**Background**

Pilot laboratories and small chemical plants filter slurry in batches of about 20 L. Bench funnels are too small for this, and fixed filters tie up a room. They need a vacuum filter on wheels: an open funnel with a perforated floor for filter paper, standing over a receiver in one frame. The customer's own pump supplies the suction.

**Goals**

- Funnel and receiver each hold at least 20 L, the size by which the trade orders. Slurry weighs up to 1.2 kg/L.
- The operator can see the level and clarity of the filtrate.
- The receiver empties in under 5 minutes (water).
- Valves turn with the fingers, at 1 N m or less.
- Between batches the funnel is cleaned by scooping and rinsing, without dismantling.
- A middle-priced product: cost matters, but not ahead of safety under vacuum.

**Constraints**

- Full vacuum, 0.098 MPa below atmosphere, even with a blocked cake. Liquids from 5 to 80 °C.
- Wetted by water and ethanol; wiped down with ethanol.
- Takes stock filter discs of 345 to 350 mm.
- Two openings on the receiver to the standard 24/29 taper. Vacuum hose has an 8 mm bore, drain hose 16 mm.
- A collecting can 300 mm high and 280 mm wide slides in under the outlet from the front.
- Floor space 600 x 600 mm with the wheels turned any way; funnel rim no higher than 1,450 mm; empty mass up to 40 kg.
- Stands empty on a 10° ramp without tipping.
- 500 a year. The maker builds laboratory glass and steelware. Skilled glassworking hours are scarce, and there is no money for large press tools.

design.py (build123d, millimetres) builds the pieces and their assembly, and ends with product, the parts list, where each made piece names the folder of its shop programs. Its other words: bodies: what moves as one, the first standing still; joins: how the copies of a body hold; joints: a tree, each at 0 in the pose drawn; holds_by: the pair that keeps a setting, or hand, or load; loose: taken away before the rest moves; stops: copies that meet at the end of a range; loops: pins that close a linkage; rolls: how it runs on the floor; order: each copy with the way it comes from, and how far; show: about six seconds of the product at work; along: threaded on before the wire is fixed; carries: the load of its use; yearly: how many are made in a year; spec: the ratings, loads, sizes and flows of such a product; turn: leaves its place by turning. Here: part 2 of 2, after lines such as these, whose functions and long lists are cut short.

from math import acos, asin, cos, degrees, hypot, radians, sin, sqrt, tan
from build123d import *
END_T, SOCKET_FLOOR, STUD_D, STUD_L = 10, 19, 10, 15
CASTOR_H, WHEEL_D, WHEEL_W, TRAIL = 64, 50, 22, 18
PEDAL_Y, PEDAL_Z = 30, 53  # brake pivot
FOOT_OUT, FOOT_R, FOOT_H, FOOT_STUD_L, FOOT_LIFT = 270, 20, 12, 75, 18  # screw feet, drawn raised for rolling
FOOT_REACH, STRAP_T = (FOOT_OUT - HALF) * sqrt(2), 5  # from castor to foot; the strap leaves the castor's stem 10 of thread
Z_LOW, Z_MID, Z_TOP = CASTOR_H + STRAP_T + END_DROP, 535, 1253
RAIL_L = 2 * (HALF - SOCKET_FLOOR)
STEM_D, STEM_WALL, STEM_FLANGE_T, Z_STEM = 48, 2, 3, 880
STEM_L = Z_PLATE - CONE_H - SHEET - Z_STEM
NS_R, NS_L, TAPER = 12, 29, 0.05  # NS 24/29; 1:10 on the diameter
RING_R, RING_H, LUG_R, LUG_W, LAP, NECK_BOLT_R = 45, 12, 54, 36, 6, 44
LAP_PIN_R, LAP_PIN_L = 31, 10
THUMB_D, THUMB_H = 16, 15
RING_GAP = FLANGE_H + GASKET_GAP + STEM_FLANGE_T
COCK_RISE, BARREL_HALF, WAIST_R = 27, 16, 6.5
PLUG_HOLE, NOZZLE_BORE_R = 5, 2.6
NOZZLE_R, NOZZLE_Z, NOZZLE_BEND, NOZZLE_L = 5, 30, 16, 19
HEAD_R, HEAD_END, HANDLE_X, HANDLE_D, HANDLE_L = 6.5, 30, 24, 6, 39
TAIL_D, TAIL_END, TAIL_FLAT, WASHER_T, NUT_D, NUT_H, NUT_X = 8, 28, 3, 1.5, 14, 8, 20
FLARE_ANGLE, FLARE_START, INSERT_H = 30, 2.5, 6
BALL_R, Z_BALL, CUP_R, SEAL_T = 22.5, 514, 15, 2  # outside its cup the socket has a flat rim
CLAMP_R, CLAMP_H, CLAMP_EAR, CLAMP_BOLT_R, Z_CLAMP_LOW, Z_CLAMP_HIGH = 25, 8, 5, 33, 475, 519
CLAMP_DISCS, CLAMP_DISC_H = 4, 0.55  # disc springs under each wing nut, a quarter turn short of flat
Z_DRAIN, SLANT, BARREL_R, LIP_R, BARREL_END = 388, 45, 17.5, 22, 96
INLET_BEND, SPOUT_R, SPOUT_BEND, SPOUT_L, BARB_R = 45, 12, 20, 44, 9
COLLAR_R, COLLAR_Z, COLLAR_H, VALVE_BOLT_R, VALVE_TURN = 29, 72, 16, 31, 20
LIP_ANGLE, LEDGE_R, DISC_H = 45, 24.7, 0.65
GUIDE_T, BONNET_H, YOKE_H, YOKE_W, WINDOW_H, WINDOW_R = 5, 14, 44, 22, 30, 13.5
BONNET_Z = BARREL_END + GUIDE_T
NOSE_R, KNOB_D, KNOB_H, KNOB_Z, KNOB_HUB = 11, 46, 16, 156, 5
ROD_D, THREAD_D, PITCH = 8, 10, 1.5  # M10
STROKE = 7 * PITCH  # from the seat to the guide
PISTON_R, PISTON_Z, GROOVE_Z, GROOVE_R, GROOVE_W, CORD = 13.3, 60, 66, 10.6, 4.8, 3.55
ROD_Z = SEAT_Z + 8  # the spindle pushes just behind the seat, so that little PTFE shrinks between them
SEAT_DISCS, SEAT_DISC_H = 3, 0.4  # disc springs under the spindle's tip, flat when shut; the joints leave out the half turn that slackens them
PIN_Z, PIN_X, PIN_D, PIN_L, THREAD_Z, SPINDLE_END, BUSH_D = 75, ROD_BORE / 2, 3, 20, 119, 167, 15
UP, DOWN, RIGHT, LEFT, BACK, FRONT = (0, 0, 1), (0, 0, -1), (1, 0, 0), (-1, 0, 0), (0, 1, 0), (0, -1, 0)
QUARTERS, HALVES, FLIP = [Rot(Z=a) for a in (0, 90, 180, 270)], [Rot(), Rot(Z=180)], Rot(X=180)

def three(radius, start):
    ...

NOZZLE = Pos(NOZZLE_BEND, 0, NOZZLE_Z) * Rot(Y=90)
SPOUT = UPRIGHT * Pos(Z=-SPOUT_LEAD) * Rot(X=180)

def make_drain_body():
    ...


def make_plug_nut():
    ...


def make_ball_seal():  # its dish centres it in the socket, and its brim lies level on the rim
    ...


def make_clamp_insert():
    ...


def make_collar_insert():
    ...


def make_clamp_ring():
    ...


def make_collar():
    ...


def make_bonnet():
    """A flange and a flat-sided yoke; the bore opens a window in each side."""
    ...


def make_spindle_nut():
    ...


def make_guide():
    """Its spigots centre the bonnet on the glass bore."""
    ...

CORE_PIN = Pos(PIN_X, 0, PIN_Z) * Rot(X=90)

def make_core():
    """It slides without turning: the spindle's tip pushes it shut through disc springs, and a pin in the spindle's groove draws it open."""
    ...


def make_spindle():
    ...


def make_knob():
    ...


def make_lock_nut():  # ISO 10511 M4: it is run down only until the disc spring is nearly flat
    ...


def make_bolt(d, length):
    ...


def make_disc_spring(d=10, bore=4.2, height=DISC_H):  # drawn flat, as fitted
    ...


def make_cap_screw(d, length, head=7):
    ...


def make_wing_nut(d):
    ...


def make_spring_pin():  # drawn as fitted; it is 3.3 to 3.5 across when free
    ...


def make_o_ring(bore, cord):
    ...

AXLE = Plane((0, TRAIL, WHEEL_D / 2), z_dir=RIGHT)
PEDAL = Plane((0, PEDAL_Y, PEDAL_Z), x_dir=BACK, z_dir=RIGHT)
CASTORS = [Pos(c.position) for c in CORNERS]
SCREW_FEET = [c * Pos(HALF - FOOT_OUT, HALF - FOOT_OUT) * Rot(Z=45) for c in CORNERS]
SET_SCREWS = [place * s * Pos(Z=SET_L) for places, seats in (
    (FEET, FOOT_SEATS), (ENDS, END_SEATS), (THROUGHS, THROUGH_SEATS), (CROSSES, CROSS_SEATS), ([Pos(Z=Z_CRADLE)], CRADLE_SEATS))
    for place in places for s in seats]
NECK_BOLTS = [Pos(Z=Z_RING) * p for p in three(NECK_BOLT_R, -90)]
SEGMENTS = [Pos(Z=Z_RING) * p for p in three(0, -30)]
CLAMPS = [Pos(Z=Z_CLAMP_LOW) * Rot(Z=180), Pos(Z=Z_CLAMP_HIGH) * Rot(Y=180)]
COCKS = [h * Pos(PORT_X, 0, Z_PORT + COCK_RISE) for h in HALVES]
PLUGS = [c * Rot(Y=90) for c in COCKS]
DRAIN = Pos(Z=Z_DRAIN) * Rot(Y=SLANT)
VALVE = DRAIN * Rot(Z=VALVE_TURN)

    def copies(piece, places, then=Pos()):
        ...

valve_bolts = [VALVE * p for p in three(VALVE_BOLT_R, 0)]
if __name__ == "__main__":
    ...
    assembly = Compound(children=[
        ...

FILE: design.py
        *copies(make_o_ring(TAIL_D, 3), PLUGS, Pos(Z=(BARREL_HALF + WASHER_T + NUT_X) / 2)),  # Plug O-ring
        *copies(make_plug_nut(), PLUGS, Pos(Z=NUT_X)),  # Plug nut
        Pos(Z=Z_BALL) * make_ball_seal(),  # Ball seal-1
        *copies(make_clamp_ring(), CLAMPS),  # Clamp ring
        *copies(make_clamp_insert(), [c * h for c in CLAMPS for h in HALVES]),  # Clamp insert
        *copies(make_bolt(5, 55), three(CLAMP_BOLT_R, 180), Pos(Z=Z_CLAMP_HIGH - CLAMP_H + CLAMP_EAR)),  # Clamp bolt
        *copies(make_disc_spring(10, 5.2, CLAMP_DISC_H), [p * Pos(Z=-n * CLAMP_DISC_H) for p in three(CLAMP_BOLT_R, 180) for n in range(1, CLAMP_DISCS + 1)],
                Pos(Z=Z_CLAMP_LOW + CLAMP_H - CLAMP_EAR)),  # Clamp spring
        *copies(make_wing_nut(5), three(CLAMP_BOLT_R, 180), Pos(Z=Z_CLAMP_LOW + CLAMP_H - CLAMP_EAR - CLAMP_DISCS * CLAMP_DISC_H) * Rot(Z=90) * FLIP),  # Clamp wing nut
        DRAIN * make_drain_body(),  # Drain body-1
        VALVE * Pos(Z=COLLAR_Z) * make_collar(),  # Collar-1
        *copies(make_collar_insert(), [DRAIN * h for h in HALVES], Pos(Z=COLLAR_Z + COLLAR_H - CLAMP_H)),  # Collar insert
        DRAIN * Pos(Z=BARREL_END) * make_guide(),  # Guide-1
        VALVE * Pos(Z=BONNET_Z) * make_bonnet(),  # Bonnet-1
        DRAIN * Pos(Z=BONNET_Z + WINDOW_H) * make_spindle_nut(),  # Spindle nut-1
        *copies(make_disc_spring(), valve_bolts, Pos(Z=BONNET_Z + BONNET_H)),  # Bonnet washer
        *copies(make_cap_screw(4, 50), valve_bolts, Pos(Z=BONNET_Z + BONNET_H + DISC_H)),  # Bonnet screw
        *copies(make_lock_nut(), valve_bolts, Pos(Z=COLLAR_Z) * FLIP),  # Bonnet nut
        DRAIN * make_core(),  # Core-1
        *copies(make_disc_spring(8, 4.2, SEAT_DISC_H), [DRAIN * Pos(Z=ROD_Z + n * SEAT_DISC_H) for n in range(SEAT_DISCS)]),  # Seat spring
        DRAIN * Pos(Z=GROOVE_Z) * make_o_ring(2 * GROOVE_R, CORD),  # Core O-ring-1
        DRAIN * CORE_PIN * make_spring_pin(),  # Core pin-1
        DRAIN * make_spindle(),  # Spindle-1
        DRAIN * Pos(Z=KNOB_Z) * make_knob(),  # Knob-1
    ])


# ---- Product
def names(piece, *numbers):
    return [f"{piece}-{n}" for n in numbers]


def put(pieces, way=UP, travel=60, **more):
    return {"put": pieces, "from": list(way), "travel": travel, **more}


def group(name, steps, way=UP, travel=60, **more):
    """Built aside, then brought in as one."""
    return [{"group": name, "steps": steps}, put(["@" + name], way, travel, **more)]


def tighten(level, *sides):
    """The set screws of one level of the frame that go in from below (-1), from the side (0) or from above (1)."""
    ways = {}
    for n, place in enumerate(SET_SCREWS, 1):
        way = tuple(round(v, 4) for v in place.z_axis.direction)
        if abs(place.position.Z - level) < 100 and way[2] in sides:
            ways.setdefault(way, []).append(n)
    return [put(names("Set screw", *numbers), way) for way, numbers in ways.items()]


def end_rail(rail, corner, left, right, way):
    return group(f"rail {rail}", [put(names("Rail", rail)), put(names(corner, left), LEFT), put(names(corner, right), RIGHT)], way)


def sideways(piece, first, then, **more):
    """A short first move, then out to the side."""
    return {"put": [piece], "path": [list(first), list(Vector(then) * 60)], **more}


def radially(piece, places):
    return [put(names(piece, n), place.x_axis.direction) for n, place in enumerate(places, 1)]


def inserts(halves, back, *ring, skew=0):
    """The ring is pushed back while the half inserts go round the glass; skew takes them between its bolts."""
    aside = dict.fromkeys(ring, list(Vector(back) * (INSERT_H + 0.2)))
    return [sideways(half, (0, 5 * side, 0), (skew, side, 0), aside=aside) for half, side in zip(halves, (1, -1))]


def point(place, x=0, y=0, z=0):
    return list((place * Pos(x, y, z)).position)


def made(material, finish, *pieces):
    return {p: {"folder": p.lower().replace(" ", "_"), "material": material, "finish": finish} for p in pieces}


def thread(male, d, pitch, start, end):
    return [{"male": male, "d": d, "pitch": pitch, "from": [0, 0, start], "to": [0, 0, end]}]


def plug_drag(n):
    return [[f"Plug-{n}", f"Stopcock body-{n}"], [f"Plug washer-{n}", f"Stopcock body-{n}"], f"Plug O-ring-{n}"]


def act(name, joint, grip, at, hold, by, curve):
    return {"act": name, "joint": joint, "from": curve[0][0], "to": curve[-1][0], "grip": grip, "at": at, "hold": hold,
            "by": by, "curve": curve, "source": "worked"}


STAINLESS, GLASS = "stainless steel 304", "borosilicate glass 3.3"
CASTOR = "swivel castor 50 with M10x15 stem and 60 N toggle brake"
AXIS, TURNS, FOUR = DRAIN.z_axis.direction, 360 * STROKE / PITCH, (1, 2, 3, 4)
COCK_SIDES = ((1, "vacuum", RIGHT, LEFT), (2, "vent", LEFT, RIGHT))
PLUG_PARTS = ("Plug", "Plug handle", "Plug washer", "Plug O-ring", "Plug nut")
DRAIN_DRAG = [[piece, "Drain body-1"] for piece in ("Core O-ring-1", "Core-1")]
RING_DOWN = {f"{piece}-{n}": [0, 0, -THUMB_H - 1] for piece in ("Neck segment", "Neck screw", "Lap nut", "Neck spring") for n in (1, 2, 3)}
LAPS = (1, 3), (2, 1), (3, 2)  # the segments below and above at each screw
KNOB_GRIP, THUMB_GRIP, VACUUM = point(DRAIN, z=KNOB_Z + KNOB_H / 2), RING_GAP + RING_H + THUMB_H / 2, -0.98

pieces = {
    **made(STAINLESS, "polished stainless steel", "Post", "Rail", "Cradle arm", "Hoop arm", "Hoop", "Funnel bowl",
           "Funnel rim", "Funnel cone", "Filter plate", "Stem", "Stem flange", "Foot strap"),
    **made(STAINLESS, "stainless steel", "Foot tee", "End corner", "Through corner", "Crossover", "Clamp ring", "Neck spring", "Spindle"),
    **made(GLASS, "clear", "Receiver", "Stopcock body", "Drain body"),
    **made("bakelite", "black plastic", "Neck segment", "Stem segment", "Thumb nut", "Clamp insert", "Collar", "Collar insert", "Bonnet", "Knob"),
    **made("PTFE", "white plastic", "Plug", "Plug washer", "Ball seal", "Guide", "Core"),
    **made("acetal (POM)", "white plastic", "Plug handle", "Plug nut"),
    **made("aluminium A356", "black paint", "Cradle"),
    **made("silicone", "#b5483c rubber", "Cushion"),
    **made("silicone", "#dcdcd8 rubber", "Neck gasket", "Neck liner"),
    **made("brass C360", "brass", "Spindle nut"),
    **{piece: {"bought": size, "material": STAINLESS, "finish": "stainless steel"} for piece, size in {
        "Set screw": "ISO4026 M5x5", "Hoop bolt": "ISO4017 M5x35", "Hoop wing nut": "DIN315 M5", "Neck screw": "ISO7380 M5x55",
        "Neck nut": "ISO4032 M5", "Lap nut": "ISO4035 M5", "Clamp bolt": "ISO4017 M5x55", "Clamp wing nut": "DIN315 M5",
        "Lap pin": f"ISO2338 3x{LAP_PIN_L}", "Bonnet screw": "ISO4762 M4x50", "Bonnet nut": "ISO10511 M4",
        "Foot nut": "ISO4032 M10"}.items()},
    **{piece: {"bought": size, "material": "stainless spring steel 301", "finish": "stainless steel"} for piece, size in {
        "Core pin": f"slotted spring pin ISO 8752 3 x {PIN_L}", "Bonnet washer": "disc spring washer 10 x 4.2 x 0.6, 500 N",
        "Clamp spring": "disc spring 10 x 5.2 x 0.5, 300 N", "Seat spring": "disc spring 8 x 4.2 x 0.4, 200 N"}.items()},
    "Plug O-ring": {"bought": "ORING 8x3", "material": "rubber FKM"},
    "Core O-ring": {"bought": "ORING 21.2x3.55", "material": "rubber FKM"},
    "Tube plug": {"bought": "finned end plug for tube 22 x 1.5", "material": "LDPE", "finish": "black plastic", "grams": 2, "flexible": True},
    "Castor stem": {"bought": CASTOR, "material": "steel", "finish": "black paint", "grams": 40,
                    "threads": thread(True, STUD_D, 1.5, CASTOR_H, CASTOR_H + STUD_L)},
    "Castor fork": {"bought": CASTOR, "material": "steel", "finish": "black paint", "grams": 70},
    "Castor wheel": {"bought": CASTOR, "material": "polyurethane", "finish": "black plastic", "grams": 45},
    "Castor brake": {"bought": CASTOR, "material": "steel", "finish": "black paint", "grams": 15},
    "Screw foot": {"bought": "levelling foot 40 with M10x75 stud", "material": "steel", "finish": "black paint",
                   "threads": thread(True, STUD_D, 1.5, FOOT_H, FOOT_H + FOOT_STUD_L)},
}
pieces["Plug"]["threads"] = thread(True, TAIL_D, 1.25, NUT_X - 2, TAIL_END)
pieces["Plug nut"]["threads"] = thread(False, TAIL_D, 1.25, 0, NUT_H)
pieces["Spindle"]["threads"] = thread(True, THREAD_D, PITCH, THREAD_Z, KNOB_Z - KNOB_HUB)
pieces["Spindle nut"]["threads"] = thread(False, THREAD_D, PITCH, 0, YOKE_H - WINDOW_H)

order = [
    put(names("Rail", 1, 3)), put(names("Foot tee", 1, 2), FRONT), *end_rail(2, "End corner", 2, 1, BACK),
    *tighten(Z_LOW, 1), put(names("Post", *FOUR)), *tighten(Z_LOW, 0),
    *[step for n in FOUR for step in group(f"foot strap {n}", [put(names("Foot strap", n)), put(names("Foot nut", n))], DOWN)],
    *[put([f"Castor {part}-{n}" for part in ("stem", "fork", "wheel", "brake")], DOWN) for n in FOUR],
    put(names("Screw foot", *FOUR), DOWN),
    *group("middle level", [
        put(["Cradle-1"]), put(["Cushion-1"]), put(names("Cradle arm", 1, 2), RIGHT), put(names("Cradle arm", 3, 4), LEFT),
        put(names("Crossover", 1, 2), RIGHT), put(names("Crossover", 3, 4), LEFT), put(names("Rail", 5, 7), FRONT, RAIL_L),
        *end_rail(4, "Through corner", 1, 2, FRONT), *end_rail(6, "Through corner", 4, 3, BACK), *tighten(Z_MID, -1, 1)], UP, 800),
    *tighten(Z_MID, 0),
    *group("receiver", [
        put(["Receiver-1"]), put(["Neck liner-1"]), *radially("Neck segment", SEGMENTS), put(names("Lap nut", 1, 2, 3)),
        *[sideways(f"Neck screw-{n}", (0, 0, -55.2), p.x_axis.direction) for n, p in enumerate(NECK_BOLTS, 1)],
        put(names("Neck spring", 1, 2, 3))], UP, 800),
    *group("top level", [
        put(["Hoop-1"]), put(["Hoop arm-1"], RIGHT), put(["Hoop arm-2"], LEFT),
        put(["Crossover-5"], RIGHT), put(["Crossover-6"], LEFT), put(names("Rail", 9, 11), FRONT, RAIL_L),
        *end_rail(8, "End corner", 3, 4, FRONT), *end_rail(10, "End corner", 6, 5, BACK), *tighten(Z_TOP, -1)]),
    *group("funnel", [
        put(["Funnel bowl-1"]), put(["Funnel rim-1"]), put(["Filter plate-1"], DOWN),
        *group("cone", [put(["Funnel cone-1"]), put(["Stem-1"], DOWN), put(["Stem flange-1"], DOWN, STEM_L)], DOWN),
        *radially("Stem segment", SEGMENTS), *[sideways(f"Lap pin-{n}", (0, 0, RING_H), p.x_axis.direction) for n, p in enumerate(NECK_BOLTS, 1)],
        put(["Neck gasket-1"], DOWN, STEM_L)], UP, 450),
    *group("thumb nuts", [put(names("Neck nut", 1, 2, 3)), put(names("Thumb nut", 1, 2, 3))], FRONT, 100, aside=RING_DOWN),
    put(["Hoop bolt-1"], RIGHT), put(["Hoop wing nut-1"], LEFT, 25), *tighten(Z_TOP, 0, 1),
    put(names("Tube plug", 1, 2, 5), RIGHT), put(names("Tube plug", 3, 4, 6), LEFT),
    *group("upper clamp", [put(["Clamp ring-2"]), put(names("Clamp bolt", 1, 2, 3))], DOWN),
    *inserts(names("Clamp insert", 3, 4), UP, "Clamp ring-2", *names("Clamp bolt", 1, 2, 3), skew=-0.55),
    *group("drain valve", [
        put(["Drain body-1"]), put(["Clamp ring-1"]), *inserts(names("Clamp insert", 2, 1), DOWN, "Clamp ring-1"),
        put(["Collar-1"], AXIS), *inserts(names("Collar insert", 1, 2), -AXIS, "Collar-1"),
        *group("valve head", [
            put(["Spindle nut-1"]), put(["Bonnet-1"], -AXIS), *group("knob", [put(["Spindle-1"]), put(["Knob-1"], AXIS)], AXIS, 120),
            put(["Guide-1"], -AXIS, 80),
            *group("core and springs", [put(["Core-1"]), *[put(names("Seat spring", n), AXIS) for n in (1, 2, 3)]], -AXIS), put(["Core pin-1"], FRONT),
            put(["Core O-ring-1"], -AXIS)], AXIS, 90),
        put(names("Bonnet washer", 1, 2, 3), AXIS), put(names("Bonnet screw", 1, 2, 3), AXIS), put(["Ball seal-1"]),
        *[sideways(f"Bonnet nut-{n}", AXIS * -8, way) for n, way in enumerate((BACK, BACK, FRONT), 1)]], DOWN),
    *[put(names("Clamp spring", *range(n, 3 * CLAMP_DISCS + 1, CLAMP_DISCS)), DOWN, 18) for n in range(1, CLAMP_DISCS + 1)],
    put(names("Clamp wing nut", 1, 2, 3), DOWN, 18),
    *[step for n, side, out, inward in COCK_SIDES for step in group(f"{side} stopcock", [
        put(names("Stopcock body", n)), put(names("Plug", n), inward), put(names("Plug handle", n)),
        *[put(names(piece, n), out, 20) for piece in PLUG_PARTS[2:]]], UP, 35)],
]

product = {
    "name": "Mobile vacuum filter, 20 L",
    "yearly": 500,
    "pieces": pieces,
    "bodies": {
        "frame": ["Post-1"],
        "drain spindle": ["Spindle-1", "Knob-1"],
        "drain core": ["Core-1", "Core O-ring-1", "Core pin-1", *names("Seat spring", 1, 2, 3)],
        **{f"thumb nut {n}": [f"Thumb nut-{n}", f"Neck nut-{n}"] for n in (1, 2, 3)},
        **{f"{side} cock": names("Stopcock body", n) for n, side, *_ in COCK_SIDES},
        **{f"{side} plug": [f"{piece}-{n}" for piece in PLUG_PARTS] for n, side, *_ in COCK_SIDES},
        **{f"{part} {n}": names("Castor " + part, n) for n in FOUR for part in ("fork", "wheel", "brake")},
        **{f"screw foot {n}": names("Screw foot", n) for n in FOUR},
    },
    "joins": [
        # TIG welds, all round. Plate and stem are welded from both sides and polished before a purged butt weld closes the cone
        ["Funnel rim-1", "Funnel bowl-1", "weld"], ["Filter plate-1", "Funnel bowl-1", "weld"], ["Funnel cone-1", "Funnel bowl-1", "weld"],
        ["Stem-1", "Funnel cone-1", "weld"], ["Stem flange-1", "Stem-1", "weld"],
        *[[f"Hoop arm-{n}", "Hoop-1", "weld"] for n in (1, 2)],
        ["Hoop-1", "Funnel bowl-1", "clamp"],
        *[[f"Tube plug-{n}", arm, "press"] for n, arm in enumerate(names("Cradle arm", *FOUR) + names("Hoop arm", 1, 2), 1)],
        *[[f"Plug handle-{n}", f"Plug-{n}", "press"] for n in (1, 2)],
        *[[f"Thumb nut-{n}", f"Neck nut-{n}", "overmould"] for n in (1, 2, 3)],
        ["Bonnet-1", "Spindle nut-1", "overmould"], ["Knob-1", "Spindle-1", "overmould"],
        *[[f"Lap pin-{n}", f"Stem segment-{m}", "glue"] for n, top in LAPS for m in (n, top)],
        ["Core pin-1", "Core-1", "press"],
        *[[f"Foot nut-{n}", f"Foot strap-{n}", "weld"] for n in FOUR],
    ],
    # Wing nuts, plug nuts, the ball joint, the funnel and the frame's levels are moved only in servicing and have no joints here
    "joints": [
        {"name": "drain", "type": "screw", "on": "frame", "moves": "drain spindle", "at": point(DRAIN, z=BONNET_Z + WINDOW_H),
         "axis": list(AXIS), "pitch": PITCH, "range": [0, TURNS]},
        {"name": "core", "type": "slide", "on": "frame", "moves": "drain core", "at": point(DRAIN, z=GROOVE_Z), "axis": list(AXIS), "range": [0, STROKE]},
        *[{"name": f"neck nut {n}", "type": "screw", "on": "frame", "moves": f"thumb nut {n}", "at": point(place, z=THUMB_GRIP), "axis": UP,
           "pitch": 0.8, "range": [0, 3600]} for n, place in enumerate(NECK_BOLTS, 1)],
        *[joint for (n, side, out, _), place in zip(COCK_SIDES, COCKS) for joint in (
            {"name": f"{side} cone", "type": "turn-slide", "on": "frame", "moves": f"{side} cock", "at": point(place, z=-COCK_RISE),
             "axis": UP, "range": {"slide": [0, NS_L], "turn": [0, 360]}, "loose": True},
            {"name": side, "type": "hinge", "on": f"{side} cock", "moves": f"{side} plug", "at": point(place), "axis": out,
             "holds_by": [f"Plug-{n}", f"Stopcock body-{n}"]})],
        *[joint for n, place in enumerate(CASTORS, 1) for joint in (
            {"name": f"swivel {n}", "type": "hinge", "on": "frame", "moves": f"fork {n}", "at": point(place, z=CASTOR_H - 7), "axis": UP},
            {"name": f"axle {n}", "type": "hinge", "on": f"fork {n}", "moves": f"wheel {n}", "at": point(place, *AXLE.origin), "axis": RIGHT},
            {"name": f"pedal {n}", "type": "hinge", "on": f"fork {n}", "moves": f"brake {n}", "at": point(place, *PEDAL.origin),
             "axis": LEFT, "range": [0, 15], "holds_by": [f"Castor brake-{n}", f"Castor fork-{n}"]})],
        *[{"name": f"foot {n}", "type": "screw", "on": "frame", "moves": f"screw foot {n}", "at": point(place, z=CASTOR_H + STRAP_T), "axis": DOWN,
           "pitch": 1.5, "range": [0, 360 * FOOT_LIFT / 1.5]} for n, place in enumerate(SCREW_FEET, 1)],
    ],
    "stops": [{"joint": "drain", "at": 0, "between": ["Core-1", "Drain body-1"]},
              {"joint": "drain", "at": TURNS, "between": ["Core-1", "Guide-1"]},
              *[{"joint": f"neck nut {n}", "at": 0, "between": [f"Thumb nut-{n}", f"Stem segment-{top}"]} for n, top in LAPS]],
    "loops": [{"between": ["drain core", "drain spindle"], "at": point(DRAIN, z=PIN_Z), "axis": list(AXIS)}],
    "order": order,
    "show": [{"move": {"vent": 90}, "seconds": 1}, {"move": {"vent": 0}, "seconds": 1}, {"move": {"vacuum": 90}, "seconds": 1},
             {"move": {"drain": TURNS}, "seconds": 2}, {"move": {"drain": 0, "vacuum": 0}, "seconds": 2}],
    "rolls": {"along": FRONT, "wheels": [[f"axle {n}", f"Castor wheel-{n}"] for n in FOUR]},
    "carries": [{"on": ["Filter plate-1"], "newtons": 240}, {"on": ["Receiver-1"], "newtons": 240}],  # 20 L at 1.2 kg/L
    "spec": {
        "size": [580, 580, 1306], "grams": 34000,
        "mates": [["Receiver-1", "NS 24/29 socket"], ["Stopcock body-1", "NS 24/29 cone"]],
        "wetted": ["Funnel bowl-1", "Filter plate-1", "Funnel cone-1", "Stem-1", "Neck gasket-1", "Receiver-1",
                   "Ball seal-1", "Drain body-1", "Core-1", "Core O-ring-1"],
        "meets": ["water", "ethanol"], "range_c": [5, 80], "bar": VACUUM,
        "loads": [{"in": "Receiver-1", "bar": VACUUM}, {"in": "Funnel cone-1", "bar": VACUUM}, {"joint": "drain", "newton_metres": 1}],
        "flows": [
            {"of": "water", "bar": 0.1, "in": [0, 0, Z_STEM + 20], "out": point(DRAIN * SPOUT, z=SPOUT_L - 3),
             "open": {"drain": TURNS}, "shut": {"drain": 0}, "bore": 12},
            *[{"of": "air", "bar": VACUUM, "in": point(place, z=-COCK_RISE - NS_L + 3), "out": point(place * NOZZLE, z=NOZZLE_L - 2),
               "open": {side: 0}, "shut": {side: 90}, "bore": PLUG_HOLE} for (_, side, *_), place in zip(COCK_SIDES, COCKS)]],
        "acts": [
            act("tread the castor brake", "pedal 1", "Castor brake-1", point(CASTORS[0], 0, PEDAL_Y + 22, PEDAL_Z + 3), "Post-1",
                ["Castor brake-1"], [[0, 5], [10, 60], [13, 20], [15, 60]]),
            act("tighten a thumb nut of the neck", "neck nut 1", "Thumb nut-1", point(NECK_BOLTS[0], z=THUMB_GRIP), "Post-1",
                ["Neck spring-1", "Neck gasket-1", ["Thumb nut-1", "Stem segment-3"]], [[720, 10], [270, 15], [135, 160], [0, 400]]),
            act("shut the drain", "drain", "Knob-1", KNOB_GRIP, "Drain body-1", DRAIN_DRAG, [[TURNS, 150], [40, 150], [0, 700]]),
            {"act": "hose on barb", "mate": "hose 8 x 14 rubber", "at": point(COCKS[0] * NOZZLE, z=NOZZLE_L / 2), "hold": "Stopcock body-1",
             "curve": [[0, 0], [5, 20], [10, 30], [15, 40]], "source": "worked"},
            act("shut the vent stopcock", "vent", "Plug handle-2", point(COCKS[1], -HANDLE_X), "Stopcock body-2", plug_drag(2), [[0, 280], [5, 200], [90, 200]]),
            act("shut the vacuum stopcock", "vacuum", "Plug handle-1", point(COCKS[0], -HANDLE_X), "Stopcock body-1", plug_drag(1), [[0, 280], [5, 200], [90, 200]]),
            act("open the vent stopcock", "vent", "Plug handle-2", point(COCKS[1], -HANDLE_X), "Stopcock body-2", plug_drag(2), [[90, 280], [85, 200], [0, 200]]),
            act("open the drain", "drain", "Knob-1", KNOB_GRIP, "Drain body-1", DRAIN_DRAG, [[0, 450], [40, 180], [TURNS, 180]]),
            act("ground joint", "vent cone.slide", "Stopcock body-2", point(COCKS[1], z=-19), "Receiver-1",
                [["Stopcock body-2", "Receiver-1"], "grease"], [[0, 15], [1, 3], [3, 0.5], [NS_L, 0.5]]),
        ],
    },
}
